We sell garden tools to households and need a corded machine that blows leaves into heaps and also vacuums them into a bag.
Our maker moulds plastics and assembles by hand. It can shape cloth only over a pad, and has no machine for balancing rotating parts.

1. Volume: 150,000 a year.
2. It runs from a 230 V, 50 Hz, 16 A household socket that takes two 4.8 mm pins at 19 mm, and must be safe without an earth (class II).
3. Blowing: air at 240 km/h or more at the mouth. The user can turn the motor down to 80% of full speed or less while it runs, and the setting stays put.
4. Vacuuming: leaves and small twigs, broken up before they reach the bag. The suction tube has at least 5,000 mm² of free section throughout.
5. Changing between the two takes one hand, no tools, no swapped parts and at most 20 N.
6. The motor runs only while a finger holds the control, with at most 15 N, and stops on release.
7. Mass: at most 4.2 kg with cord and empty bag.
8. The user stands upright, with the rear hand 750 to 950 mm above the ground. The ground can carry the front end, which takes 100 N pressed down there.
9. It takes our shoulder strap, whose hook needs an opening of 35 x 15 mm. The strap's fixing and the front hand hold each carry a lasting 80 N, and the bag's fixing 40 N.
10. The fan is at least 800 mm from the suction mouth, and whatever keeps hands from it comes off only with a tool.
11. It runs for 30 minutes at full speed at 30 °C, in dry weather, among dust and leaf litter.
12. The bag comes off and empties without tools, and can't be fitted the wrong way round.
13. A pull on the user's extension lead must not part the plugs.

**Design reasoning**

The two jobs want different ducts, so I start there. Air at 240 km/h is 67 m/s. Through the 5,000 mm² that vacuuming needs, the jet alone would carry ½ · 1.2 · 0.005 · 67³ = about 900 W. From a 2,800 W motor that asks for 32% overall from a fan which must also swallow twigs. Through a blow mouth of about 1,480 mm² the same speed takes about 270 W, or under 10%. One shared tube therefore loses, and it would also have to be moved from inlet to outlet at each change, which need 5 forbids.

So there are two tubes, one above the other, and one fan that always turns the same way. Reversing the motor is no answer, since a centrifugal fan still throws air outward. Air comes up the big tube into the fan's eye, goes round a scroll and enters a box with two exits: the blow tube and the bag. A flap covers one or the other.

**Where the weight and the fan go**

The bought motor weighs 1.45 kg. A fan near the nozzle would shorten the dirty path, but it would hang that mass at the far end and put the blades within reach. I put motor and fan at the rear, under the handle. The fan then lies over 900 mm up the suction tube.

With the tubes at 40.5° to the ground, the middle of the handle is about 830 mm up. At 35° it is about 770 mm and at 48° about 910 mm. Two 62 mm wheels carry the front end and, at 40.5°, hold the blow and suction mouths about 23 and 37 mm off the ground.

Tubes in one piece would be about 820 mm long, and so would their mould cores and the carton. I split them: a twin tube of about 415 mm plugs into the housing, and a separate suction tube and blow tube plug into that. All are polypropylene with 2 mm walls. They taper 0.55° a side toward the mouths, which lets the long cores draw out. The suction bore is still about 5,700 mm² at its mouth.

The joint at the housing is the hard one. At 100 N on the wheels, 76 N acts across the tubes 641 mm from the screws, and 65 N along them at 88 mm acts the other way. That leaves 43 N·m. Two screws enter a boss in the waist between the ducts, and a gusset braces the boss. They also make the guard in front of the fan removable only with a tool. A bracket with two collars ties the free ends of the tubes together and carries the wheels.

**A fan that eats leaves and cools the motor**

At 15,000 rpm the vane tips, at 64 mm radius, run at 100 m/s. The ideal pressure ρu² is 12 kPa, and the jet needs 2.7 kPa, so there is room for poor efficiency. I use eight open vanes, 3.2 mm thick, that also break the leaves. The fan is glass-filled nylon moulded over a steel nut: a ring at its 69 mm rim sees 1,360 · 108² = 16 MPa, against roughly 110 for the material. That leaves out the pull and bending of the vanes, heat, twigs and the higher speed when the inlet chokes. The fan's strength under these is still to be worked out, and proved by an overspeed test, before release.

Cooling the motor with the leaf stream would fill it with litter. Instead, sixteen vanes on the fan's back draw clean air in at the rear slots and through the motor. They reach further out than the main vanes, so that they can push against the scroll's pressure. For this they run only 1.6 to 2.5 mm from the wall.

**Controls**

2,800 W at 230 V is 12.2 A. The trigger works a microswitch rated for 14 A of motor load, and a coil spring returns it. The spring gives about 0.7 N/mm, so about 6 N at rest and 10 N when pulled. A thumb wheel turns a potentiometer that sets a triac. The small parts that fire it, a capacitor and a diac, and any interference filter are still to be added to the board. The triac drops about 1 V, so it sheds 12 W. Its aluminium sink lies over an airway through which the back vanes draw part of the cooling air.

The flap is turned by a lever on the left side. A sprung 7 mm ball clicks into a dimple at each end of its 70° swing, and two pins take the hand's force instead of the flap.

**Housing, grip and bag**

The housing is two flame-retardant polypropylene halves, 2.5 mm thick and split along the middle. Each opens sideways from its mould with ducts, ribs and bosses in place, and nearly everything inside can be laid into the left half. At 150,000 a year moulds suit nearly all the plastic pieces. The heat sink is sawn from an extrusion, the strap ring is bent from wire, and motor, switch, cord, potentiometer and screws are bought.

The front grip is a T-bar in two halves, with a stem that drops into a socket and takes one cross screw. The strap ring pivots on it.

The bag is two cloth panels shaped over a pad and sewn, with a zip for emptying. A cable tie gathers its neck into a channel round a plastic frame, and the frame snaps over the outlet. Bending the 3 mm latches by 1.3 mm over 33.5 mm strains them 1.5 · 3 · 1.3 / 33.5² = 0.5%. One latch is 20 mm wide and the other 16, so the frame fits one way only. A loop at the bag's tip hangs on a hook under the twin tube.

**Order of assembly**

Sleeve, fan and cap go on the motor's shaft. The motor, trigger, switch, control board, cord, flap and deflector are laid into the left housing half. The right half closes over them with 13 screws, all from one side. Then come the lever, the grip with its ring, the twin tube, the two lower tubes with one long screw, the wheel bracket and the bag.

**Check against the brief**

1. Volume: met in the choice of processes, except balancing. The fan must be balanced, and the maker can't do it, so that step has to be placed outside.
2. Supply: met, with 12.2 A and a two-pin plug. Insulation and radio interference are to be tested.
3. Air speed: to be tested. I estimate 4 kPa in the scroll, which without losses gives 82 m/s, or 294 km/h. The lowest motor speed is about 10,300 rpm, 69% of full, but may scatter from 8,600 to 11,500 because there is no trimmer. That is 77% at worst, also to be tested. The potentiometer's friction keeps the setting.
4. Suction section: met, about 5,700 mm² at the tube's narrowest. The fan's eye beyond it is 76 mm across, or 4,540 mm². Shredding is to be tested.
5. Change of mode: one lever, no tools. Its force, an estimated 10 to 15 N, is to be tested.
6. Trigger: returns by its spring. With the finger 40 mm from the pivot I estimate 6 to 11 N, to be tested. Nearer the pivot it rises: at 25 mm the spring alone takes 10 · 40 / 25 = 16 N, just over the limit. A spring of the same length with 0.5 N/mm must replace it, which takes 16 · 0.5 / 0.7 = 11 N there, or 13 N with the switch's (11 - 10) · 40 / 25 = 1.6 N, but its weaker return among dust is then to be tested.
7. Mass: met, 3.7 kg.
8. Hand height: met, about 830 mm. For the 100 N, I estimate first local yield at 150 N on the wheels, to be tested. Sideways at the nozzle it comes at only about 27 N, which is the weakest spot of the tubes. A knock in use can exceed that, so the part that yields first must be thickened, or the tubes' 27 mm spigots lengthened.
9. Strap opening: met, 46 x 21 mm. Loads are to be tested. I estimate 100 N at the ring with the hook at its middle, limited by the grip's stem screw, and 52 N at the bag frame. The front hand hold pulls on the same screw, so its 80 N is just as open. Both margins are thin, and with the hook in a corner of the ring its wire may reach its yield. Polypropylene creeps under a lasting load, so the stem needs a second cross screw and the bag frame stronger latches, both to be sized for creep. The ring needs 5 mm wire, (5/4)³ = 1.95 times as strong in bending, which still leaves 45 x 20 mm open but takes a longer pivot and a shorter rib beside it.
10. Fan distance: met, over 900 mm, behind a screwed tube. With the bag off or its zip open, only the deflector and the flap box keep a hand from the fan, and no switch senses either. That side is to be tested with a probe. The deflector, which comes out only with a tool, must get fixed bars that keep a hand from the fan; whether litter clogs them is then to be tested. The model below still lacks these bars and the changes under 6, 8 and 9, and all of them hold up its release.
11. Duty: to be tested. I estimate 110 °C in the triac. A choked bag leaves little cooling air, and then the motor's thermal cut-out must act.
12. Bag: met. But it holds only about 11 litres, so it needs emptying often.
13. Extension lead: a bight passes through an eye at the rear and over a hook under the motor, so a pull stays off the plugs. Met for leads that pass the hook's mouth of about 10 mm. For thicker ones the mouth must widen, unless the buyer rules them out, which is still to be asked.

The machine is 1,224 mm long along the tubes, which is awkward to store. I accept that for the hand's height and the distance to the fan.

design.py (build123d, millimetres) builds the pieces and their assembly, and ends with product, the parts list, where each made piece names the folder of its shop programs. Its other words: bodies: what moves as one, the first standing still; joins: how the copies of a body hold; joints: a tree, each at 0 in the pose drawn; stops: copies that meet at the end of a range; followers: pushed along until they touch; springs: their two ends; cables: drawn only; order: each copy with the way it comes from, and how far; show: about six seconds of the product at work; stands: false if it is held, hung or bolted down; along: threaded on before the wire is fixed; in_place: wound, tied or threaded where it sits; yearly: how many are made in a year; spec: the ratings, loads, sizes and flows of such a product. Part 1 of 3:

FILE: design.py
"""Corded garden blower vacuum, 2800 W."""

import math
from functools import cache

from build123d import *


# The tube frame: x runs back along the suction tube from the housing's mouth, y up, z to the left side.
# The motor frame: x runs back along the shaft from the scroll's front. A corner is (x, y) or (x, y, radius).
TUBE_SLOPE, MOTOR_KINK, MOTOR_AT = 40.5, 28, (191, 9)
MOTOR = Location((*MOTOR_AT, 0), -MOTOR_KINK)
LEAN, PIN_LEAN = math.tan(math.radians(0.75)), 0.01  # draft of walls, and of cores and pins
WALL, TUBE_WALL, RIB, PLAY = 2.5, 2, 2.1, 0.2
GATE_ROOM = 0.7  # over the vestige of a hidden gate, which stands up to 0.5 proud

# Tapping screws and their bosses
SCREW, SCREW_L, PILOT, CLEAR, WELL, SEAT = 3.9, 16, 3.1, 4.3, 8.4, 5.5
SMALL_SCREW, SMALL_PILOT = 2.9, 2.3

# Ducts: ends and middles of the half section's arcs (y, z) at x = 0, height of the axis, taper a side
SUCTION = ([(56, 0), (55.5, 3.7), (54, 7.2), (39.2, 28.6), (22.5, 48.5), (0, 49.5), (-22.5, 48.5), (-39.1, 35.7), (-55, 22), (-55.6, 11), (-56, 0)], 0, 0.55)
BLOW = ([(24.5, 0), (23.3, 12), (20, 23.5), (15.5, 31.5), (8.5, 36.5), (0, 38), (-8.5, 36.5), (-15.5, 31.5), (-20, 23.5), (-23.3, 12), (-24.5, 0)], -96, 0.55)
SOCKET, EASE, SOCKET_PLAY = 27, 0.7, 0.1  # a spigot's length, how far it narrows, and its play in the housing
TUBE_STOP = SOCKET - 0.25  # the shoulder on which both spigots of the twin tube butt, all round
TOP_CATCH = [(10, 54), (23, 54), (23, 55.3), (18, 56.7), (10, 56.7)]  # the twin tube's barb, which keeps it from rocking on its screws
WAIST_Y, WAIST_W, WAIST_SPAN, WAIST_BOSS = -64, 19, (-84, -48), 26
WAIST_SCREW, WAIST_SEAT = (10.5, WAIST_Y), WAIST_W + 0.5
WAIST_GUSSET = [(0.5, 24.5, WALL, 0), (4.5, 16.5, RIB, 15.5)]  # foot and top (from, to, thickness, z): within the housing's collar, it braces the boss on which the tubes hang
JOINT_X = -389
JOINT_SCREW, JOINT_SCREW_D, JOINT_SCREW_L = (JOINT_X + 10, WAIST_Y), 4.2, 45
CATCH_X = JOINT_X + 19
NOZZLE_X, NOZZLE_SLANT, JET_X, JET_SLANT = -767, 0.5, -700, 0.65
BAG_HOOK = [(-312, -113), (-312, -129, 7), (-331, -127, 10), (-338, -137, 6), (-352, -132, 7), (-352, -120)]
HOOK_WEB = [(-312, -113), (-313, -128), (-329, -127), (-329, -113)]

# Wheel bracket and wheels
BAND_X, BAND_L, CUFF_X, CUFF_L, BAND_WALL = -704.5, 28, -709, 40, 2.6
BRACKET_SCREW, BRACKET_SEAT, SLIT = (-656, -67), 5, 1.5
AXLE, AXLE_D, LEG_W = (-631, -152), 10, 18.5
LEG = [(-652, -106), (-649, -136), (-633.8, -157.2, 4), (-627.5, -157.2, 4), (-618, -134), (-614, -106)]
WHEEL_D, WHEEL_W, WHEEL_TEETH, WHEEL_RECESS, WHEEL_WASHER_T = 62, 16, 26, 3.5, 1.2
WHEEL_Z = LEG_W + 0.3
AXLE_END = WHEEL_Z + WHEEL_W - WHEEL_RECESS + 0.3
POSE = Pos(0, 0, WHEEL_D / 2) * Rot(90, 0, 0) * Rot(0, 0, TUBE_SLOPE) * Pos(-AXLE[0], -AXLE[1])


def at(place, *point):
    """A point of that place, in the tube frame."""
    return (place * Pos(*point)).position


def on_motor(*points):
    """Corners of the motor frame, in the tube frame."""
    return [(*tuple(at(MOTOR, *p[:2]))[:2], *p[2:]) for p in points]


# Housing, in the tube frame. An edge is a list of (inset, z), from the seam outward.
EARS = [[(-0.5, 50), (3.5, 81, 7), (19, 81, 7), (28, 50)], [(-0.5, -116), (6, -147, 7), (21, -147, 7), (29, -116)]]
EAR_W, EAR_FEET = 13, (58.7, -123.2)
INLET_DENT = ([(107, 14.5, 3), (240, 14.5), (240, -14.5), (116, -14.5, 3)], 45, [(88, 19.5, 7), (240, 19.5), (240, -19.5), (99, -19.5, 7)], 52)
PEDESTAL, PEDESTAL_W, PEDESTAL_TOP = [(108, 28), (186, 96), (240, 96), (264, 66), (245, 28)], 27, 96
PEDESTAL_DENT = [(162, 57.5, 2), (178, 75, 4), (260, 75), (260, 57.5)]
PEDESTAL_WINDOW = [(177, 86.6), (182.5, 91.4)]  # along its front wall, under the grip
BOX_W, BOX_FRONT, BOX_FLOOR, BOX_REAR = 42, 126.5, -144.5, 226.5
BOX_TOP = [(225, -121.5), *on_motor((62, -100.5), (62, -76), (0, -76))]
BOX_BULGE = [(8, 0), (6, 22), (0, BOX_W - 1.5)]  # how far its front stands forward, at z
BRACE, BRACE_W = [(190, -131), (224.5, -131), (227.5, -78), *on_motor((50, -55))], 25
OUTLET_X, OUTLET_L, OUTLET_W, OUTLET_R, OUTLET_END, GROOVE_Y = 177, 71.4, 69.4, 7, -172, -166
GROOVE_WALL = 1.3  # left outside the groove for the deflector's flange
LATCH_X, LATCH_T, BARB = 41.5, 3, 1.2
LATCH_W = {-1: 20, 1: 16}  # the rear latch is narrower, so the bag fits only one way round
LEAD_IN, OUTLET_CHAMFER, FRAME_CHAMFER = 4, 1.2, 1.7  # they centre the bag frame on the outlet

# Housing, in the motor frame
SCROLL_L, SCROLL_TOP = 55.5, 85.5
SCROLL_R = {1: 80.5, -1: 99.5}  # the scroll widens from the left half into the right
EYE_R, COOLING_R, TONGUE_Y = 38, 24, -74.3
AIRWAY, AIRWAY_W = (42, 66.5, 55, 100), 14.5  # behind the scroll: takes the heat sink's air and the motor's leads down from the handle; its top runs into the handle
BLOW_PORT = [(-93.5, 0), (-95.5, 14), (-100, 25), (-106, 32)]  # its upper edge (y, z) follows the blow duct
GUSSETS = (1.2, 17, 30, 43, 54.3)
CASE = [(20, -39), (202, -37, 6), (202, 37, 6), (20, 39)]
CASE_EDGE = [(0.7, 48), (3, 51), (10, 56)]
CASE_PLAN = [(10, -1), (203, -1), (199, 37), (181, 54), (10, 57.5)]
HUMP, HUMP_W = [(20, -67), (155, -65), (186, -30), (186, 30), (155, 65), (20, 67)], 45
CASE_DENT = ([(30, -17, 0), (140, -17, 2), (140, 17, 2), (30, 17, 0)], 50.5, [(30, -20, 0), (161, -20, 5), (161, 20, 5), (30, 20, 0)], 57)
CHEVRON_X, CHEVRON_PITCH, CHEVRON_L, CHEVRON_Y = 56, 29, 24, (41, 56)
VENTS, VENT_PITCH, VENT_W = 5, 10.3, 4.5
HANDLE = [(0, 109), (69, 109 + 69 * math.tan(math.radians(MOTOR_KINK)), 24), (104, 144.5, 150), (211, 116.5, 14), (220, 103, 14), (221.5, 59, 10), (191, 26), (165, 26), (16, 77)]
HANDLE_HOLE = [(45, 79), (106, 110, 45), (200, 85, 7), (204, 73, 9), (152, 18), (45, 18)]
HANDLE_W, HANDLE_EDGE = 17.5, [(0.6, 8), (3.5, 14), (8, 17.5)]
GRIP_RIBS, GRIP_RIB_AT, GRIP_RIB_PITCH, GRIP_RIB_SLOPE = 14, (99.5, 144), 7.8, -14
GRIP_BORDER = [(-7, 12), (-7, -17, 4), (108, -17, 4), (108, 12)]  # the groove round the ribbed panel
LEAD_HOOK = [(139, -60), (124, -83.5, 12), (109, -83.5, 8), (103, -77.5)]
LEAD_SEAT = [(137, -62), (123, -82), (116, -82), (126, -73, 7), (116, -62)]  # the web in which the lead lies
LEAD_EYE, LEAD_EYE_W = [(158, -44), (203, -84, 8), (200, -30)], 14
LEAD_WINDOW = [(165, -54.2), (179.7, -37.9), (206, -37.9), (206, -90), (190, -90)]
# Screws that close the housing, with the height of the skin over each
TIE_X = 118
HOUSING_SCREWS = [(11.5, 70, EAR_W), (13.5, -136, EAR_W), (TIE_X, WAIST_Y, WAIST_W), (172, 66, PEDESTAL_W - WALL), (248.5, 93.5, HANDLE_W - 2.5), (214, -102, BRACE_W),
                  *on_motor((68, 135, HANDLE_W), (152, 121, HANDLE_W - 1.2), (207, 102, HANDLE_W), (191, 45, HANDLE_W), (194, -66.5, LEAD_EYE_W))]
CRADLE_X = 72
CASE_SCREWS, CASE_SCREW_L = on_motor((CRADLE_X, 49, HUMP_W - 2), (138, -49, HUMP_W - 2)), 45
LIP = 1.5  # height of the lip that seals the air passages

# Motor and fan, in the motor frame
STACK, STATOR_R, STATOR_FLAT, MOTOR_ENDS = (84, 129), 44, 38, (55.9, 165)
BRACKET_R, BEARING_R, MOTOR_PLAY = 42, 13, 0.05  # the housing seats the front bracket, with its flats, and the rear bearing's boss
MOTOR_TABS = [(60, 48, 4), (60, 48, -4)]
PAD_X, PAD, PAD_R, PAD_SQUEEZE = sum(STACK) / 2, (30, 20, 4), 2, 0.8
SHAFT_D, SHAFT_PITCH, SHOULDER, SHAFT_END = 8, 1.25, 52, 16
FAN_X, FAN_R, DISC, FAN_HUB, HUB_R, CUP_R, HUB_FLOOR = 39, 69, 3, 24, 10.5, 7, 2.5
VANES, VANE, VANE_T, VANE_R, FAN_H = 8, [(8, 0), (38, 0, 70), (63, -12)], 3.2, 64, 32
BACK_VANE_T, BACK_VANE_H, BACK_VANE_ROOTS = 2.4, 11.5, (8, 28)  # long and short in turn
NUT_AF, NUT_H, NUT_SHANK, NUT_NECK, SPRUE_HOLE = 14, 10, 12, 6, 8.4
SLEEVE_SPAN = SHOULDER - FAN_X - NUT_NECK
SHAFT_SLEEVE = [(4.05, 0), (9, 0), (9, 2.5), (6.5, 2.5), (6.5, SLEEVE_SPAN), (4.05, SLEEVE_SPAN)]
CAP_PLUG, CAP_H, CAP_THREAD, CAP_HOLE, TAP_DRILL = 10.5, 8, 12, 14, 6.8
CAP_AF, CAP_BRIM = 13, 2  # the cap's hexagon takes the socket of an M8 nut, and stands on a round brim

# Flap and lever: the lever points along the motor frame's y for suction
FLAP_AT, FLAP_L, FLAP_SWING, FLAP_PLATE, JOURNAL = (9.5, -135.5), 55, 70, (-6.7, -3.7), 6
FLAP = MOTOR * Pos(*FLAP_AT)
LEVER_Z, LEVER_L, LEVER_W, LEVER_HUB, LEVER_KEY = BOX_W + 0.3, 60, 12.5, 8.5, 18
LEVER_BACK = [(-9, -5), (65, -5), (65, 15), (43, 15), (34, 8, 8), (25, 8, 20), (6, 13), (-9, 13)]  # the arm from the side
FLAP_SEAT = LEVER_Z - LEVER_KEY - 3  # of the screw that draws the lever's key into the flap
STOP_R, STOP_ANGLE = 56, 9  # two pins stop the lever just after the flap seats, and take the hand's force
DETENT_R, BALL_D, BALL_Z, BALL_TRAVEL, DIMPLE_R, DIMPLE_DEPTH = 49, 7, 2.6, 0.8, 1.95, 1.15  # the ball sits on the dimple's rim, and its middle stays in the barrel when the spring lifts the lever
DETENT_SPRING_D, DETENT_SPRING_WIRE, DETENT_SPRING_L, DETENT_SPRING_FREE, DETENT_SPRING_Z = 6, 0.8, 7.6, 11, 5.35

# Microswitch for motor loads, with V3 body and holes
MICROSWITCH_L = 27.8  # body length
MICROSWITCH_H = 15.9  # body height
MICROSWITCH_T = 10.3  # body thickness
MICROSWITCH_HOLE = 3.1  # mounting holes
MICROSWITCH_HX = 22.2  # holes' distance along the body
MICROSWITCH_HY = 10.3  # holes' distance across the body
MICROSWITCH_PLUNGER = 6.3  # plunger's place along the body, from its middle
MICROSWITCH_FREE = 11.25  # plunger's top above the body's middle, free
MICROSWITCH_TRAVEL = 3  # plunger's full travel; it switches within 1.6
MICROSWITCH_TAB = 4.8  # width of the push-on terminals
MICROSWITCH_TAB_T = 0.5  # terminals' thickness
MICROSWITCH_TAB_L = 8  # terminals' length
MICROSWITCH_TABS = {"common": -2, "open": 5}  # both on the front end, with 19 free for insulated receptacles

# Trigger and speed control
TRIGGER_AT, TRIGGER_SWING, TRIGGER_W, TRUNNION = (86, 110), 9, 14, 2
NOSE_R, TRIGGER_GAP = 10, 0.4  # the nose is round about the pivot, so it shuts its slot over the whole stroke
TRIGGER = [(-NOSE_R - 0.1, 5), (-NOSE_R, -NOSE_R, NOSE_R), (22, -NOSE_R, 50), (50, -20, 3), (53, -3), (59, -2.5), (59.5, 5)]
PLUNGER_X, PLUNGER_PAD, PLUNGER_GAP, SPRING_X, SPRING_Y = 25, 1.5, 1.5, 40, -6  # the stroke presses the plunger 2.5
SPRING_D, SPRING_WIRE, SPRING_L, SPRING_FREE = 7, 0.7, 22, 30
SWITCH_AT = (TRIGGER_AT[0] + PLUNGER_X - MICROSWITCH_PLUNGER, TRIGGER_AT[1] + PLUNGER_PAD + PLUNGER_GAP + MICROSWITCH_FREE)
DIAL_AT, DIAL_D, DIAL_W, DIAL_PIN, BOARD_Z, BOARD_T = (292, 93), 28, 7, 1.7, 8.6, 1.6
BOARD = Location((*DIAL_AT, BOARD_Z), (180, 0, 0))
BOARD_OUTLINE = [(-37, -7.3), (12, -7.3), (12, 3), (16.5, 7), (16.5, 15), (13, 18.5), (13, 29), (-20, 29), (-37, 19.8)]
BOARD_SCREWS = [(-13.5, -2.5), (12.5, 10.5)]
POT_PINS, POT_H, POT_TURN = [(-7.5, -5), (5, 0), (-7.5, 5)], 5.5, 200  # 15 mm trimmer, pins on 10 x 12.5, turned to lie 8 from the wheel's slot
POT_HOLES = [tuple(Vector(p).rotate(Axis.Z, POT_TURN))[:2] for p in POT_PINS]
DIAL_STEM = POT_H - (BOARD_Z - BOARD_T - DIAL_W / 2)  # centres the wheel on the seam
BOARD_PADS = {"live": (-26.5, 16.5), "motor": (-23, 6.4), "neutral": (-27.3, -3), "return": (-22.6, -3)}
PIN_HOLE, WIRE_HOLE = 1.3, 2.15

# The triac stands on the board and loses 12 W; its heat sink lies over the mouth of the airway
SINK_AT, SINK_L, SINK_BASE, SINK_H, FINS, FIN_PITCH, FIN_T = (-4, 16), 34, 4, 12.5, 5, 4.4, 1.2
SINK_W = (FINS - 1) * FIN_PITCH + FIN_T
SINK = BOARD * Location((*SINK_AT, BOARD_T + SINK_W / 2), (-90, 0, 0))
FIN_Y = [(k - (FINS - 1) / 2) * FIN_PITCH for k in range(FINS)]
FIN_CORNERS = [(y + side * FIN_T / 2, z) for y in FIN_Y for side, z in [(-1, SINK_BASE), (-1, SINK_H), (1, SINK_H), (1, SINK_BASE)]]
SINK_SECTION = [(SINK_W / 2, 0), (-SINK_W / 2, 0), *FIN_CORNERS[1:-1]]
SINK_SCREW, SINK_SCREW_L, SINK_SCREW_X, SINK_CLEAR = 2, 6, (1, 13), 2.2  # two screws through the board into the sink's base keep all load off the triac's legs
SINK_TAP_DRILL, SINK_THREAD, SINK_HOLE = 1.6, 5.5, 7
SINK_SCREWS = [(SINK_AT[0] + x, SINK_AT[1] + SINK_BASE / 2) for x in SINK_SCREW_X]
TRIAC_AT, TRIAC_SCREW, TRIAC_TAB, WAVE_T = (-11.8, -1.5 * FIN_PITCH), 3, 1.3, 0.5
TRIAC_LEGS = [(2.54, 2.6), (0, 6.8), (-2.54, 2.6)]  # TO-220: A1, A2 and gate; the middle leg is cranked for creepage
TRIAC_HOLES = [(SINK_AT[0] + TRIAC_AT[0] - x, SINK_AT[1] - z) for x, z in TRIAC_LEGS]

# Cord, in the motor frame
CORD_D, CORD_SQUEEZE, SLEEVE_AT, SLEEVE_ANGLE, SLEEVE_L = 8.4, 0.6, (213.2, 49.5), -43, 57
ENTRY = MOTOR * Location((*SLEEVE_AT, 0), SLEEVE_ANGLE)
SLEEVE, CLAMP = ENTRY * Rot(0, 90, 0), ENTRY * Pos(-10.5, 0)
CLAMP_SCREWS, CLAMP_H, SHEATH_END = 7.5, 5.5, -4.8
CORE_D, CLIPS = 2.6, [(194, 100.5, -30), (172, 107.5, -15), (149, 111.5, -15)]  # place and heading of the posts that hold its cores in the left half
PLUG_L, PLUG_PITCH = 61.5, 19  # CEE 7/17 socket
PLUG = MOTOR * Location((318, -98, 0), 113) * Rot(0, 90, 0)

# Front grip and strap ring
BAR_AT, BAR = (159, 150.5), [(-29, 1, 10), (0, -23, 22), (25, -8, 16), (23, 16, 14), (-9, 20.5, 30)]
BAR_ROWS = [(0, 1), (14, 0.93), (28, 0.79), (39, 0.6), (44, 0.44), (45.5, 0.3)]  # z, scale
BAR_SWEEP = (4.5, -4)  # how far its ends lie back
NECK, NECK_W = [(185, 97), (240, 97), (188, 146, 60), (160, 156), (163, 142)], 16
NECK_DENT = [(192, 102, 1.5), (226, 102, 1.5), (190, 135, 3), (180, 128, 3)]
STEM_X, STEM_END, STEM_W, STEM_SEAT = (190, 216), 62, 13, 15.5
GRIP_SCREWS, STEM_SCREW = [(190, 122, NECK_W - 2), (210, 108, NECK_W - 2), (203, 87, STEM_W)], (203, 72)
RING_AT, RING_WIRE, RING_EYE, RING_Z, RING_W, RING_Y, RING_BEND = (222, 127), 4, 5.6, 5.3, 50, (15, 40), 5
LUG, LUG_W, PIVOT_D, PIVOT_L, PIVOT_WASHER_T = [(198, 122), (222, 138, 8), (233, 130, 8), (228, 102)], 3.1, 6, 15, 0.8
LUG_RIBS, LUG_RIB_W = [[(204.5, 125), (215, 132)], [(227.5, 106), (230.5, 123)]], 5.5

# Bag frame and bag. A row is a section: its point on the upper seam, its point on the lower seam, its half width.
CHUTE_WALL = 1.8
FLANGES, FLANGE_T, COLLAR_OUT = {-177: 10.3, -188: 9.3}, 3.4, 2.8  # each flange's place, and how far it stands out from the outlet
CHANNEL, FRAME_END = (max(FLANGES) - FLANGE_T / 2, min(FLANGES) + FLANGE_T / 2), min(FLANGES) - FLANGE_T / 2
CLOTH, BAG = 1, Location((OUTLET_X, CHANNEL[0] - 0.2, 0))  # the panels' own frame lies on the edge of the neck
NECK_OUT = max(FLANGES.values())  # opened out, the bag's neck is 333 round or more, and passes the lower flange's 327
GATHERS, GATHER_DEPTH = (7, 4, 14, 4, 7), 1.2  # a panel's folds on the channel's ends, corners and side; they take up the spare cloth
TIE_W, TIE_T, TIE_HEAD = 3.6, 1.2, (6.4, 6.2, 4.6)  # it gathers the bag's neck into the channel between the flanges
BAG_ROWS = [((106, -210), (254, -203), 68), ((91, -245), (279, -288), 80), ((65, -278), (254, -381), 87), ((24, -299), (184, -444), 88), ((-26, -301), (95, -457), 84),
            ((-74, -287), (-12, -424), 75), ((-119, -260), (-116, -364), 60), ((-158, -228), (-187, -301), 42), ((-184, -202), (-226, -247), 25), ((-201, -190), (-238, -213), 15)]
TIP_AT, TIP_R, TIP_W = (-215, -208), 28, 20
LOOP_AT, LOOP_W, LOOP_R, LOOP_T = (-343, -125), 10, 9, 1


# ---- Drafted bodies ----

def beside(path, d, closed=False):
    """The path, moved d to its left."""
    points, moved = [Vector(*p[:2]) for p in path], []
    for k, p in enumerate(points):
        a, b = (p - points[k - 1]).normalized(), (points[(k + 1) % len(points)] - p).normalized()
        if not closed:
            a, b = a if k else b, b if k < len(points) - 1 else a
        q = p + Vector(-a.Y - b.Y, a.X + b.X) * (d / (1 + a.dot(b)))
        moved.append((q.X, q.Y, *[max(r - d * math.copysign(1, a.cross(b).Z), 0.4) for r in path[k][2:] if r]))
    return moved


def shrunk(corners, d):
    area = sum(p[0] * q[1] - p[1] * q[0] for p, q in zip(corners, corners[1:] + corners[:1]))
    return beside(corners, d * math.copysign(1, area), closed=True)


def band(path, width):
    return beside(path, -width / 2) + beside(path, width / 2)[::-1]


def oblong(x0, x1, y0, y1, *radius):
    return [(x0, y0, *radius), (x1, y0, *radius), (x1, y1, *radius), (x0, y1, *radius)]


def cogs(r, count, depth):
    return [tuple(Vector(r - d, 0).rotate(Axis.Z, (k + turn) * 360 / count))[:2] for k in range(count) for d, turn in [(0, -0.25), (0, 0.25), (depth, 0.38), (depth, 0.62)]]


def outline(corners, z=0):
    points, turns = [Vector(*c[:2], z) for c in corners], []
    for k, p in enumerate(points):
        a, b = (points[k - 1] - p).normalized(), (points[(k + 1) % len(points)] - p).normalized()
        r, half = (*corners[k], 0)[2], math.radians(a.get_angle(b) / 2)
        turns.append([p + a * (r / math.tan(half)), p + (a + b).normalized() * (r / math.sin(half) - r), p + b * (r / math.tan(half))] if r else [p])
    edges = []
    for turn, following in zip(turns, turns[1:] + turns[:1]):
        edges += [Edge.make_three_point_arc(*turn)] if len(turn) > 1 else []
        edges.append(Edge.make_line(turn[-1], following[0]))
    return Wire(edges)

def stack(levels, d=0):
    """A body through outlines at heights, (corners, z), less a wall of d."""
    return Solid.make_loft([outline(shrunk(corners, d), z) for corners, z in levels], ruled=True)


def prism(corners, height, d=0, bevel=0, edge=None):
    """A drafted body on z = 0, less a wall of d."""
    edge = edge or [((height - bevel) * LEAN, height - bevel), *[(height * LEAN + bevel, height)] * bool(bevel)]
    steps = shrunk([(0, -50), (0, 0), *edge, (500, height), (500, -50)], d)[1:-2]
    return stack([(shrunk(corners, inset), z if k else 0) for k, (inset, z) in enumerate(steps)])


def flared(corners, z=0, top=105):
    """A rib that hangs from the skin down to z, or a pocket whose floor is at z."""
    return stack([(corners, z), (shrunk(corners, (z - top) * LEAN), top)])


def dent(floor, z0, rim, z1, d=0):
    return stack([(floor, z0 - d), (rim, z1 - d)], -d).fuse(stack([(rim, z1 - d), (rim, z1 + 5)], -d))


def post(centre, r, z0, z1, lean=LEAN):
    """A round post of radius r at z0, which grows toward z1."""
    base = Plane((*centre[:2], z0), z_dir=(0, 0, z1 - z0))
    return Solid.make_cone(r, r + abs(z1 - z0) * lean, abs(z1 - z0), base) if lean else Solid.make_cylinder(r, abs(z1 - z0), base)


def both(half):
    return half.fuse(half.mirror(Plane.XY))


def duct(kind, stations, half=False):
    """A length of duct through stations (x, depth under its outer face)."""
    points, axis, taper = kind
    sections = []
    for x, d in stations:
        ring = shrunk(points + [(y, -z) for y, z in points[-2:0:-1]], d - x * math.tan(math.radians(taper)))
        ring = [Vector(x, axis + y, z) for y, z in (ring[:len(points)] if half else ring + ring[:1])]
        arcs = [Edge.make_three_point_arc(*ring[k:k + 3]) for k in range(0, len(ring) - 1, 2)]
        sections.append(Wire(arcs + [Edge.make_line(ring[-1], ring[0])] if half else arcs))
    return Solid.make_loft(sections, ruled=True)


def outlet_section(y, d, half=False):
    """The bag outlet's section at y, d under its outer face."""
    x, z, r = OUTLET_L / 2 - d, OUTLET_W / 2 - d, OUTLET_R - d
    side = [(-x, 0), (z * LEAN - x, z, r), (x - z * LEAN, z, r), (x, 0)]
    return Plane((OUTLET_X, y, 0), (1, 0, 0), (0, -1, 0)) * outline(side if half else side + [(p[0], -p[1], r) for p in side[2:0:-1]])


def outlet(stations, half=False):
    return Solid.make_loft([outlet_section(*station, half) for station in stations], ruled=True)


def slanted(x, length, slant, y0=-125, y1=65):
    return [(x - slant * y0, y0), (x + length - slant * y0, y0), (x + length - slant * y1, y1), (x - slant * y1, y1)]


def pilot(centre, mouth, end):
    return post(centre, PILOT / 2 + 0.05, mouth, end, -PIN_LEAN)


def screw_hole(centre, start, seat, end):
    """A clearance hole, and the well for the head."""
    return post(centre, CLEAR / 2, start, seat, PIN_LEAN).fuse(post(centre, WELL / 2, seat, end))


def screw_bosses(screws, side):
    """Bosses, and their holes: pilots in the left half, wells for the heads in the right."""
    if side < 0:
        return [post(s, WELL / 2 + 1.6, 0, s[2]) for s in screws], [screw_hole(s, 0, SEAT, s[2] + 4) for s in screws]
    mouths = [(s, s[2] - 17 if s[2] > 30 else 0) for s in screws]  # a tall boss is cored wider toward the seam
    return [post(s, SCREW + 0.3, 0, s[2]) for s in screws], [pilot(s, z, s[2] - 1.5) for s, z in mouths] + [post(s, CLEAR / 2 + 0.2, z, 0) for s, z in mouths if z]


# ---- Housing; each half is drawn on +z, and the right one is mirrored ----

def ducts(d):
    """Inlet, blow duct and the waist between them, with their collar."""
    collar = [(-6, d - WALL - SOCKET_PLAY - 0.15), (SOCKET + 2, d - WALL - SOCKET_PLAY + EASE), (SOCKET + 5, d + 0.3)]
    shoulder = prism(oblong(-9, TUBE_STOP if d else SOCKET + 6, -160, 90), 60)  # the twin tube's end butts on it
    with BuildPart() as body:
        for kind in (SUCTION, BLOW):
            add([duct(kind, collar, True) & shoulder, duct(kind, [(10, d), (230, d)], True)])
        add(prism(oblong(-9, 230, *WAIST_SPAN), WAIST_W, d))
        add(dent(*INLET_DENT, d), mode=Mode.SUBTRACT)
        mouth = -3 * d
        add(prism([(mouth, -160), *on_motor((3, -190), (3, 90)), (mouth, 90)], 60, d), mode=Mode.INTERSECT)
    return body.part


def scroll(side, d):
    r = SCROLL_R[side]
    section = shrunk([(-3, -20), (60, -20), (60, r - 9), (SCROLL_L - 5.5, r), (9, r), (-3, r - 11)], d)
    with BuildPart() as body:
        with BuildSketch(Plane((0, SCROLL_TOP - r, -2), (1, 0, 0), (0, 1, 0))):
            Polygon(*[(x, max(y, 0)) for x, y in section], align=None)
        revolve(axis=Axis((0, SCROLL_TOP - r, -2), (1, 0, 0)))
        add(prism(oblong(0, SCROLL_L, -130, 100), 110, d), mode=Mode.INTERSECT)
    return body.part


def motor_case(d):
    with BuildPart() as body:
        add(prism(CASE, CASE_EDGE[-1][1], d, edge=CASE_EDGE))
        with BuildSketch(Plane.XZ):
            Polygon(*shrunk([(x, z - 9 * (z < 0)) for x, z in CASE_PLAN], d), align=None)
        extrude(amount=50, both=True, mode=Mode.INTERSECT)
        add(prism(HUMP, HUMP_W - 0.4 * d, d, edge=[(4.5, HUMP_W - 6), (8, HUMP_W - 0.4 * d)]))
        add(dent(*CASE_DENT, d), mode=Mode.SUBTRACT)
        split(bisect_by=Plane.YZ.offset(SCROLL_L - 5.5 + 1.7 * d))
    return body.part


def handle(d):
    with BuildPart() as body:
        add(prism(HANDLE, HANDLE_W, d, edge=HANDLE_EDGE))
        add(stack([(shrunk(HANDLE_HOLE, -out - d), z) for out, z in [(0, 0), (0.2, 8 - 0.4 * d), (8, HANDLE_W + 1 - 0.4 * d)]]), mode=Mode.SUBTRACT)
    return body.part


def hull(side, d):
    """The hollow bodies of a half, less a wall of d."""
    box = [([(BOX_FRONT - out, BOX_FLOOR), (BOX_REAR, BOX_FLOOR), *BOX_TOP, (BOX_FRONT - out, -112.5 - 1.9 * out)], z - d * (not out)) for out, z in BOX_BULGE]
    box = [(shrunk(corners, z * LEAN), z) for corners, z in box] + [(shrunk(box[-1][0], 2 - 0.6 * d), BOX_W - d)]
    pedestal = prism(PEDESTAL, PEDESTAL_W, d, bevel=4).cut(dent(shrunk(PEDESTAL_DENT, 1.5), PEDESTAL_W - WALL, PEDESTAL_DENT, PEDESTAL_W + 0.2, d))
    spigot = outlet([(BOX_FLOOR + 5, d), (OUTLET_END + LEAD_IN, d), (OUTLET_END - LEAD_IN, d or 2 * OUTLET_CHAMFER)], True) & prism(oblong(100, 250, OUTLET_END - 3 * d, -120), 50, d)
    throat = prism(oblong(0.4, SCROLL_L - 0.4, -84, -60), 20, d)
    with BuildPart() as body:
        add([ducts(d), pedestal, stack(box, d), spigot, prism(BRACE, BRACE_W, d, bevel=1.5)])
        add([MOTOR * part for part in (scroll(side, d), motor_case(d), handle(d), prism(oblong(*AIRWAY), AIRWAY_W, d, bevel=3), *[throat] * (side > 0))])
    return body.part


@cache
def housing_outside(side):
    with BuildPart() as half:
        add(hull(side, 0))
        add([prism(ear, EAR_W, bevel=2) for ear in EARS])
        add([MOTOR * prism(band(LEAD_HOOK, 5), 6, bevel=1.2), MOTOR * prism(LEAD_SEAT, 1.2), MOTOR * prism(LEAD_EYE, LEAD_EYE_W, bevel=1.5)])
        add(waist_boss(WAIST_SCREW, WAIST_BOSS - 3))
        if side > 0:
            add([MOTOR * prism(oblong(x - 1.1, x + 1.1, -78, -47), BOX_W - 2.5) for x in GUSSETS])
            with Locations(FLAP * Pos(0, 0, BOX_W)):
                with PolarLocations(DETENT_R, 2, 90, -FLAP_SWING, endpoint=True):  # dimples for the detent's ball
                    Cone(DIMPLE_R - DIMPLE_DEPTH, DIMPLE_R, DIMPLE_DEPTH, align=(Align.CENTER, Align.CENTER, Align.MAX), mode=Mode.SUBTRACT)
            stops = [Vector(0, STOP_R).rotate(Axis.Z, angle) for angle in (STOP_ANGLE, -FLAP_SWING - STOP_ANGLE)]
            add([FLAP * post(tuple(p), 2.3, BOX_W + 3, WAIST_W - 1) for p in stops])
            with BuildSketch(Plane(FLAP).offset(BOX_W)):  # rings for the mode symbols, and the arc between them
                with PolarLocations(50, 2, 76, -37, endpoint=True):
                    Circle(7.5)
                    Circle(6.7, mode=Mode.SUBTRACT)
                with BuildLine():
                    CenterArc((0, 0), 38, 30, 42)
                trace(line_width=2)
            extrude(amount=-0.5, mode=Mode.SUBTRACT)
        y0, y1 = CHEVRON_Y
        for way in (1, -1):
            starts = [CHEVRON_X + k * CHEVRON_PITCH for k in range(4)]
            panels = [[(x + 15, y0), (x + 15 + length, y0), (x + length, y1), (x, y1)] for x, length in zip(starts, [CHEVRON_L] * 3 + [7])]
            add([MOTOR * flared([(x, way * y) for x, y in panel], HUMP_W - 2, HUMP_W + 1) for panel in panels], mode=Mode.SUBTRACT)
        vents = [(k - (VENTS - 1) / 2) * VENT_PITCH for k in range(VENTS)]
        add([MOTOR * flared(oblong(183, 210, y - VENT_W / 2, y + VENT_W / 2), 6, 60) for y in vents], mode=Mode.SUBTRACT)
        grooves = [oblong(k * GRIP_RIB_PITCH - 1.6, k * GRIP_RIB_PITCH + 1.6, -13, 12) for k in range(GRIP_RIBS)] + [band(GRIP_BORDER, 1)]
        comb = [Location((*GRIP_RIB_AT, 0), GRIP_RIB_SLOPE) * flared(groove, 0, 20) for groove in grooves]
        add(MOTOR * Compound(comb).cut(handle(1.2)), mode=Mode.SUBTRACT)
        add(screw_hole(WAIST_SCREW, 10, WAIST_SEAT, 30), mode=Mode.SUBTRACT)
        if side < 0:
            add(screw_bosses(HOUSING_SCREWS + CASE_SCREWS, side)[1], mode=Mode.SUBTRACT)
            add(screw_hole(STEM_SCREW, STEM_W, STEM_SEAT, 30), mode=Mode.SUBTRACT)
    return half.part


def waist_boss(centre, height):
    """A screw boss on the waist of a collar, between two small gussets."""
    x, y = centre
    return post(centre, 6.1, height, WAIST_W - 1).fuse(prism(oblong(x - 1, x + 1, y - 10, y + 10), height - 0.5, edge=[(0.2, WAIST_W), (0.4, height - 0.5)]).cut(post(centre, 12, 0, WAIST_W - 1, 0)))


def housing_ribs(side):
    """Inner walls, seats and posts of a half."""
    x, y = TRIGGER_AT
    scroll_wall = [*on_motor((1.25, -158), (1.25, SCROLL_TOP - 1.25), (SCROLL_L - 1.25, SCROLL_TOP - 1.25), (SCROLL_L - 1.25, -77.25), (60.75, -77.25), (60.75, -101.5)),
                   (197, -125), (OUTLET_X + OUTLET_L / 2 - 1.25, -138), (OUTLET_X + OUTLET_L / 2 - 1.25, BOX_FLOOR - 1)]
    funnel = [(OUTLET_X - OUTLET_L / 2 + 1.25, BOX_FLOOR - 1), (OUTLET_X - OUTLET_L / 2 + 1.25, -133), *on_motor((1.25, -147))]  # shuts the latch's hole off from the air
    walls = [scroll_wall, funnel, [(132, 55.5), (218, 56.3)], [(SOCKET + 1, -55.5), (158, -56)], [(SOCKET + 1, -72.7), (150, -71.6)],
             [(STEM_X[0] - 1.4, 56), (STEM_X[0] - 1.4, PEDESTAL_TOP - 1)], [(STEM_X[0] - 1, 81), (230.5, 81)]]
    motor_walls = [[(CRADLE_X, -66), (CRADLE_X, 70)], [(SCROLL_L - 1, -66), (CRADLE_X + 6, -66)]]  # the cradle also leads the cooling air through the motor
    motor_walls += [[(MOTOR_ENDS[1] + 0.5 + RIB / 2, y) for y in (-BEARING_R - 6, BEARING_R + 6)]] + [[(1, TONGUE_Y), (SCROLL_L - 1, TONGUE_Y)]] * (side > 0)
    ribs = [flared(band(wall, RIB)) for wall in walls + [on_motor(*wall) for wall in motor_walls]]
    ribs += [flared([(140, 55), (147, 55), (147, 60.5)], 0, PEDESTAL_W), flared(band([(TIE_X, -72), (TIE_X, -55)], RIB if side > 0 else 4.4), 0, WAIST_W)]
    bores = [duct(kind, [(0, TUBE_WALL), (2 * SOCKET, TUBE_WALL)]) for kind in (SUCTION, BLOW)]
    ribs.append(flared(oblong(TUBE_STOP, TUBE_STOP + RIB, *WAIST_SPAN), 0, WAIST_W).cut(*bores))  # carries the shoulder across the waist, flush with the twin tube's bores
    ribs.append(FLAP * Rot(0, 0, -FLAP_SWING) * flared(oblong(FLAP_PLATE[1] + 0.05, FLAP_PLATE[1] + RIB, FLAP_L - 5, FLAP_L + 7), 0, BOX_W))  # the flap's ledge
    length, width, thick = PAD
    pocket = flared(oblong(-length / 2 - 1.6, length / 2 + 1.6, -width / 2 - 1.6, width / 2 + 1.6), STATOR_FLAT + 0.8, 56).cut(prism(oblong(-length / 2 - 0.4, length / 2 + 0.4, -width / 2 - 0.4, width / 2 + 0.4), 57))
    backing = [flared(oblong(-length / 2, length / 2, y - 0.8, y + 0.8), STATOR_FLAT + thick - PAD_SQUEEZE, 56) for y in (-5.5, 0, 5.5)]
    ribs += [MOTOR * Pos(PAD_X, 0) * rib for rib in (pocket, *backing)]  # the pocket pinches its pad, which stays in while the halves are closed
    seat = y + SPRING_Y + SPRING_L
    stop = Pos(x, y) * Rot(0, 0, TRIGGER_SWING) * flared(oblong(52, 54.2, 0.1, 20), 0, HANDLE_W)  # leans on the top wall
    switch = [(SWITCH_AT[0] + way * MICROSWITCH_HX / 2, SWITCH_AT[1] + way * MICROSWITCH_HY / 2) for way in (1, -1)]
    in_handle = [post(TRIGGER_AT, TRUNNION + 2, TRIGGER_W / 2 + 0.3, HANDLE_W), post((x + 57, y - 4.6), 1.85, 0, HANDLE_W), stop,
                 flared(oblong(x + SPRING_X - 5, x + SPRING_X + 5, seat + 0.05, seat + 2), 0, HANDLE_W), Solid.make_cone(2.5, 2, 4, Plane((x + SPRING_X, seat + 0.5, 0), z_dir=(0, -1, 0))),
                 *[post(p, 1.45, 0, 6, 0) for p in switch], *[post(p, 2.2, MICROSWITCH_T / 2 + 0.05, HANDLE_W) for p in switch]]
    ribs += [MOTOR * part for part in in_handle]
    if side > 0:
        ribs += [CLAMP * post((0, way * CLAMP_SCREWS), 3.1, 0, HANDLE_W) for way in (1, -1)] + [CLAMP * flared(oblong(-1, 1, -6, 6), CORD_D / 2 - CORD_SQUEEZE, HANDLE_W)]
        ribs += [CLAMP * flared(oblong(0, 10, y - 0.8, y + 0.8), 7, HANDLE_W) for y in (CLAMP_SCREWS, -CLAMP_SCREWS)]
        ribs += [MOTOR * Location((*clip[:2], 0), clip[2]) * post((0, way * (CORE_D / 2 + 1.4)), 1.4, 3, HANDLE_W) for clip in CLIPS for way in (1, -1)]
        ribs += [post(tuple(at(BOARD, *p)), 3.1, BOARD_Z, HANDLE_W) for p in BOARD_SCREWS]
    else:
        ribs.append(post(STEM_SCREW, WELL / 2 + 1.6, STEM_W + 0.1, PEDESTAL_W))
        ribs += [post(DIAL_AT, 2.3, DIAL_W / 2 + 0.4, HANDLE_W), post(DIAL_AT, DIAL_PIN - 0.15, 1, DIAL_W, PIN_LEAN)]  # the speed wheel's outer bearing
        ribs.append(Pos(*DIAL_AT) * flared(oblong(-0.6, 0.6, 0, DIAL_D / 2), DIAL_W / 2 + 1, HANDLE_W))  # ties it to the top wall against the thumb
        x, y, z = at(SINK, 0, -SINK_W / 2, SINK_BASE / 2)
        ribs.append(flared(oblong(x - 3, x + SINK_L / 2, y - 1, y + 1), 0.1 - z, HANDLE_W))  # backs the heat sink in a fall, so that the board doesn't bend
    return ribs


def lips(width, height):
    """Runs of the seam's lip, on the inner side of the scroll and the ducts."""
    front, rear, top = WALL - 0.55, SCROLL_L - WALL + 0.55, SCROLL_TOP - WALL + 0.55
    runs = [[(front, EYE_R + 2), (front, top), (rear, top), (rear, COOLING_R + 2)], [(rear, -COOLING_R - 2), (rear, -70)], [(front, -EYE_R - 2), (front, -70)]]
    runs = [on_motor(*run) for run in runs] + [[(SOCKET + 7, 54.35), (134, 55.3)], [(SOCKET + 7, -118.9), (118, -119.7)]]
    return [prism(band(run, width), height) for run in runs]


def housing_lip():
    return [run.mirror(Plane.XY) for run in lips(0.9, LIP)]

def housing_openings(side):
    """Passages and seats that are open to the seam."""
    across = lambda r, x0, x1, z=0: MOTOR * Solid.make_cylinder(r, x1 - x0, Plane((x0, 0, z), z_dir=(1, 0, 0)))
    x, y = TRIGGER_AT
    slot = TRIGGER_W / 2 + TRIGGER_GAP
    cuts = [across(EYE_R, -3, 5, -0.6), across(COOLING_R, SCROLL_L - 5, SCROLL_L + 3, -0.6), across(BEARING_R + MOTOR_PLAY, MOTOR_ENDS[1] - 2, MOTOR_ENDS[1] + 5),
            across(BRACKET_R + MOTOR_PLAY, CRADLE_X - 4, CRADLE_X + 4) & MOTOR * prism(oblong(0, 200, -50, 50), STATOR_FLAT + MOTOR_PLAY),
            prism(oblong(TOP_CATCH[0][0] - SOCKET_PLAY, TOP_CATCH[1][0] + 1, 54, TOP_CATCH[-1][1] + GATE_ROOM), 3),
            MOTOR * stack([(oblong(z * LEAN - 1, 5 - z * LEAN, z * LEAN - 128, top), z) for top, z in BLOW_PORT]), prism(band(PEDESTAL_WINDOW, 5), 8),
            FLAP * post((0, 0), JOURNAL + PLAY, 30, BOX_W + 1, 0),
            prism(oblong(STEM_X[0] - PLAY, STEM_X[1] + PLAY, STEM_END - 1, PEDESTAL_TOP + 3), STEM_W + 0.1),
            prism(oblong(DIAL_AT[0] - 11, DIAL_AT[0] + 11, DIAL_AT[1] + 5, DIAL_AT[1] + 15), DIAL_W / 2 + 0.6),
            MOTOR * prism(oblong(x - 2.5, x + 54, y - 19, y), slot), MOTOR * post(TRIGGER_AT, NOSE_R + TRIGGER_GAP, slot, 0),
            MOTOR * post(TRIGGER_AT, TRUNNION + 0.15, 0, 13.5, 0),
            SLEEVE * post((0, 0), 7.5, -6, 3, 0),
            outlet([(GROOVE_Y + 1.2, GROOVE_WALL), (GROOVE_Y - 1.2, GROOVE_WALL)], True)]
    cuts += [prism(oblong(*sorted(OUTLET_X + way * x for x in (LATCH_X - 2, LATCH_X + LATCH_T + 0.1)), BOX_FLOOR - 2, BOX_FLOOR + 5), w / 2 + 0.4) for way, w in LATCH_W.items()]
    if side < 0:
        cuts += lips(1.5, LIP + 0.2)
    else:
        cuts += screw_bosses(HOUSING_SCREWS + CASE_SCREWS, side)[1] + [CLAMP * post((0, way * CLAMP_SCREWS), SMALL_PILOT / 2, 12, 0, PIN_LEAN) for way in (1, -1)]
        cuts += [post(tuple(at(BOARD, *p)), SMALL_PILOT / 2, BOARD_Z - 1, HANDLE_W - 1.5, 0) for p in BOARD_SCREWS]
    return cuts


@cache
def housing_room(side):
    with BuildPart() as room:
        add(hull(side, WALL))
        add([prism(ear, EAR_W, WALL - 0.3) & prism(oblong(-5, 35, foot, foot * 1.5), EAR_W) for ear, foot in zip(EARS, EAR_FEET)])
        add(housing_ribs(side), mode=Mode.SUBTRACT)
        add(MOTOR * prism(LEAD_WINDOW, LEAD_EYE_W - WALL))
        add(screw_bosses(HOUSING_SCREWS + CASE_SCREWS, side)[0], mode=Mode.SUBTRACT)
        add(housing_openings(side))
    return room.part


def make_left_housing():
    with BuildPart() as half:
        add(housing_outside(1))
        add(housing_room(1), mode=Mode.SUBTRACT)
        add(housing_lip())
    return half.part


def make_right_housing():
    with BuildPart() as half:
        add(housing_outside(-1))
        add(housing_room(-1), mode=Mode.SUBTRACT)
        mirror(about=Plane.XY, mode=Mode.REPLACE)
    return half.part


# ---- Tubes ----

def socket(d):
    """Stations of the twin tube's front sockets, d under the face of the spigots."""
    return [(JOINT_X - 20, d - 20 * EASE / SOCKET), (JOINT_X + SOCKET, d + EASE)]


def beaded(start):
    """Stations of a lower tube, with its stop bead and spigot."""
    return [(start, 0), (JOINT_X - 3, 0), (JOINT_X - 2.4, -2.3), (JOINT_X - 0.6, -2.3), (JOINT_X, 0), (JOINT_X + SOCKET + 2, EASE)]


def lug(root, bore):
    """Half of the spacer that the long screw clamps, on a plate that reaches it from the spigot."""
    x, y = JOINT_SCREW
    end = y + math.copysign(5.5, y - root)
    with BuildPart() as part:
        add([prism([(x - 8, root), (x + 14, root), (x + 5, end), (x - 5, end)], 3), post(JOINT_SCREW, 4.5, WAIST_W - WALL - 0.3, 0)])
        add(post(JOINT_SCREW, bore / 2, 0, WAIST_W, PIN_LEAN), mode=Mode.SUBTRACT)
    return part.part


def waist_cover(y0, y1):
    return both(prism(oblong(JOINT_X - 2.6, JOINT_X - 0.4, y0, y1), WAIST_W))


@cache
def twin_tube_outside():
    stations = [(JOINT_X - 2, -2.4), (JOINT_X + SOCKET + 2, -2), (JOINT_X + SOCKET + 6, 0), (0, 0), (SOCKET + 2, EASE)]
    with BuildPart() as tube:
        add([duct(SUCTION, stations), duct(BLOW, stations), both(prism(oblong(JOINT_X - 2, JOINT_X + SOCKET + 2.5, *WAIST_SPAN), WAIST_W))])
        add(both(prism([(JOINT_X + SOCKET, -77), (SOCKET - 2, -72), (SOCKET - 2, -55), (JOINT_X + SOCKET, -52)], 1)))  # web
        add(both(stack([(oblong(x0, x1, WAIST_Y - t / 2, WAIST_Y + t / 2), z) for x0, x1, t, z in WAIST_GUSSET])))
        add([both(part) for part in (waist_boss(JOINT_SCREW, WAIST_BOSS + 2), post(WAIST_SCREW, SCREW + 0.3, WAIST_W - WALL - 0.3, 0), prism(band(BAG_HOOK, 4.2), 6), prism(HOOK_WEB, 1.2), prism(TOP_CATCH, 2.5))])
        add(both(prism(oblong(JOINT_X, SOCKET - 0.3, -150, 70), 60)), mode=Mode.INTERSECT)
        add([screw_hole(JOINT_SCREW, 0, WAIST_W, 30), post(JOINT_SCREW, 1.45, 0, -30, PIN_LEAN)], mode=Mode.SUBTRACT)
        add([both(pilot(WAIST_SCREW, WAIST_W, 0)), both(flared(oblong(CATCH_X - 4, CATCH_X + 4, 50, 60), 0, 5))], mode=Mode.SUBTRACT)
    return tube.part


def twin_tube_cores():
    """The sockets and the waist between them, and the two bores."""
    waist = [Plane.YZ.offset(x) * outline(oblong(-82, -50, -w, w)) for x, w in [(JOINT_X - 20, WAIST_W - WALL + 0.4), (JOINT_X + SOCKET, WAIST_W - WALL - 0.1)]]
    return [Solid.make_loft(waist, ruled=True).fuse(*[duct(kind, socket(-PLAY)) for kind in (SUCTION, BLOW)]),
            *[duct(kind, [(JOINT_X + SOCKET, TUBE_WALL), (SOCKET + 20, TUBE_WALL)]) for kind in (SUCTION, BLOW)]]


def make_twin_tube():
    with BuildPart() as tube:
        add(twin_tube_outside())
        add(twin_tube_cores(), mode=Mode.SUBTRACT)
    return tube.part


@cache
def suction_tube_outside():
    with BuildPart() as tube:
        add(duct(SUCTION, beaded(NOZZLE_X - 30)))
        add(both(prism([(NOZZLE_X + 70 * NOZZLE_SLANT, -70), (JOINT_X + SOCKET, -70), (JOINT_X + SOCKET, 70), (NOZZLE_X - 70 * NOZZLE_SLANT, 70)], 60)), mode=Mode.INTERSECT)
        add([lug(-51, JOINT_SCREW_D + 0.4), waist_cover(WAIST_Y - 5, -50), both(prism([(CATCH_X - 3.7, 51), (CATCH_X + 3.7, 51), (CATCH_X - 2, 53.2), (CATCH_X - 3.7, 53.2)], 2.5))])  # lug and barb
    return tube.part


@cache
def blow_tube_outside():
    y = BLOW[1]
    with BuildPart() as tube:
        add(duct(BLOW, beaded(JET_X - 20)))
        add(both(prism([(JET_X + 40 * JET_SLANT, y - 40), (JOINT_X + SOCKET, y - 40), (JOINT_X + SOCKET, y + 40), (JET_X - 40 * JET_SLANT, y + 40)], 45)), mode=Mode.INTERSECT)
        add(duct(BLOW, [(-640, -1.5), (-600, -1.5)]) & both(prism(slanted(CUFF_X + CUFF_L, 3, NOZZLE_SLANT, -125, y + 4), 45)))  # the wheel bracket's stop
        add([lug(-77.5, PILOT).mirror(Plane.XY), both(prism([(JOINT_X - 12, -78), (JOINT_X - 1, -78), (JOINT_X - 1, -71), (JOINT_X - 3, -71)], 1.2))])  # the long screw bites in this lug too
        add(waist_cover(-82, WAIST_Y - 6))
    return tube.part


def lower_bore(kind, mouth):
    return duct(kind, [(mouth - 35, TUBE_WALL), (JOINT_X + SOCKET + 20, TUBE_WALL)])


def make_suction_tube():
    with BuildPart() as tube:
        add(suction_tube_outside())
        add(lower_bore(SUCTION, NOZZLE_X), mode=Mode.SUBTRACT)
    return tube.part


def make_blow_tube():
    with BuildPart() as tube:
        add(blow_tube_outside())
        add(lower_bore(BLOW, JET_X), mode=Mode.SUBTRACT)
    return tube.part


# ---- Wheels ----

@cache
def wheel_bracket_outside():
    stations, cheek = [(-740, -BAND_WALL), (-600, -BAND_WALL)], lambda x, length: slanted(x, length, NOZZLE_SLANT, -84, -46)
    with BuildPart() as bracket:
        add([duct(kind, stations) & both(prism(slanted(x, length, NOZZLE_SLANT), 60)) for kind, x, length in [(SUCTION, BAND_X, BAND_L), (BLOW, CUFF_X, CUFF_L)]])
        add([both(prism(cheek(BAND_X + 1, BAND_L - 2), WAIST_W - 1)), *[both(prism(cheek(BAND_X + x, 3), WAIST_W + 4)) for x in (0.2, BAND_L - 3.2)]])
        axle, web = post(AXLE, AXLE_D / 2 - 0.15, AXLE_END, 0, PIN_LEAN), prism(oblong(AXLE[0] - 1.1, AXLE[0] + 1.1, AXLE[1], -100), LEG_W + 2)
        leg = prism(LEG, LEG_W).cut(flared(shrunk(LEG, 2.4), 1.2, LEG_W + 1).cut(web))
        add(both(leg.fuse(axle).cut(pilot(AXLE, AXLE_END, 0))))
        add([screw_hole(BRACKET_SCREW, SLIT, BRACKET_SEAT, 30), post(BRACKET_SCREW, PILOT / 2 - 0.05, -SLIT, -30, PIN_LEAN)], mode=Mode.SUBTRACT)
    return bracket.part


def wheel_bracket_cores(undersize=0):
    """The slit waist lets the screw draw both collars tight. One core comes from behind, one from the front."""
    x = BRACKET_SCREW[0]
    bores = [duct(kind, [(-745, undersize), (-590, undersize)]) for kind in (SUCTION, BLOW)]
    bosses = [post(BRACKET_SCREW, WELL / 2 + 1.9, SLIT, 20, 0), post(BRACKET_SCREW, SCREW + 0.3, -SLIT, -20, 0)]
    waist = lambda end: Solid.make_loft([Plane.YZ.offset(at) * outline(oblong(-84, -46, -w, w)) for at, w in [(x, WAIST_W - 3.7), (end, WAIST_W - 3.7 + abs(end - x) * LEAN)]], ruled=True).cut(*bosses)
    return [waist(-590).fuse(*bores), waist(-750).cut(*bores)]


def make_wheel_bracket():
    with BuildPart() as bracket:
        add(wheel_bracket_outside())
        for core in wheel_bracket_cores():
            add(core, mode=Mode.SUBTRACT)
    return bracket.part


def make_wheel():
    r, hub = WHEEL_D / 2, WHEEL_W - WHEEL_RECESS
    with BuildPart() as wheel:
        add(prism(cogs(r, WHEEL_TEETH, 1.6), WHEEL_W))
        with BuildSketch():  # pockets between six spokes
            Circle(r - 3.3)
            Circle(AXLE_D / 2 + 2.7, mode=Mode.SUBTRACT)
            with PolarLocations(r / 2, 6):
                Rectangle(r, 1.5, mode=Mode.SUBTRACT)
        extrude(amount=WHEEL_W - 2.2, taper=0.75, mode=Mode.SUBTRACT)
        add(post((0, 0), 10.4, hub - 2.2, WHEEL_W - 1))
        add([post((0, 0), 8.4, hub, WHEEL_W), post((0, 0), AXLE_D / 2 + 0.1, hub, 0)], mode=Mode.SUBTRACT)
    return wheel.part


# ---- Front grip ----

def grip_hull(d):
    reach = [z / BAR_ROWS[-1][0] for z, _ in BAR_ROWS]
    rows = [(z - d * t ** 3, [(BAR_AT[0] + BAR_SWEEP[0] * t * t + x * k, BAR_AT[1] + BAR_SWEEP[1] * t * t + y * k, r * k) for x, y, r in BAR]) for (z, k), t in zip(BAR_ROWS, reach)]
    neck = prism(NECK, NECK_W, d, bevel=3).cut(dent(shrunk(NECK_DENT, 1), NECK_W - 2, NECK_DENT, NECK_W + 0.2, d))
    return neck.fuse(Solid.make_loft([outline(shrunk(corners, d), z) for z, corners in rows]), prism(oblong(*STEM_X, STEM_END, PEDESTAL_TOP + 7), STEM_W, d))


def grip_half(side):
    bosses, holes = screw_bosses(GRIP_SCREWS, side)
    with BuildPart() as half:
        add([grip_hull(0), prism(oblong(182, 240, PEDESTAL_TOP, PEDESTAL_TOP + 3), PEDESTAL_W - 5), prism(LUG, LUG_W), *[prism(band(rib, 1.8), LUG_RIB_W) for rib in LUG_RIBS]])
        add(grip_hull(WALL - 0.3).cut(*bosses, post(STEM_SCREW, SCREW + 0.3, 0, STEM_W)), mode=Mode.SUBTRACT)
        holes.append(pilot(STEM_SCREW, 0, STEM_W - 1.5) if side > 0 else post(STEM_SCREW, CLEAR / 2, 0, STEM_W, PIN_LEAN))
        add([*holes, post(RING_AT, PIVOT_D / 2 + 0.1, 0, LUG_W, PIN_LEAN)], mode=Mode.SUBTRACT)
    return half.part


def make_left_grip():
    return grip_half(1)


def make_right_grip():
    return grip_half(-1).mirror(Plane.XY)


def make_strap_ring():
    r, (low, high) = RING_EYE, RING_Y
    side = [(r, 0, RING_Z), (r, low, RING_Z), (r, low, RING_W / 2), (r, high, RING_W / 2)]
    with BuildPart() as ring:
        with BuildLine() as path:
            FilletPolyline(*side, *[(x, y, -z) for x, y, z in side[::-1]], radius=RING_BEND)
            for z in (RING_Z, -RING_Z):
                ThreePointArc((0, r, z), (-r, 0, z), (r, 0, z))
        with BuildSketch(Plane((0, r, RING_Z), z_dir=(-1, 0, 0))):
            Circle(RING_WIRE / 2)
        sweep(path=path.wire())
    return ring.part


# ---- Fan ----

def make_fan_nut():
    """Moulded into the fan. Its reamed neck centres it on the shaft, and the drive screws it tight against the sleeve."""
    with BuildPart() as nut:
        with BuildSketch():
            RegularPolygon(NUT_AF / 2, 6, major_radius=False)
        extrude(amount=NUT_H)
        Cylinder(NUT_SHANK / 2, NUT_NECK, align=(Align.CENTER, Align.CENTER, Align.MAX))
        Hole(SHAFT_D / 2)
    return nut.part
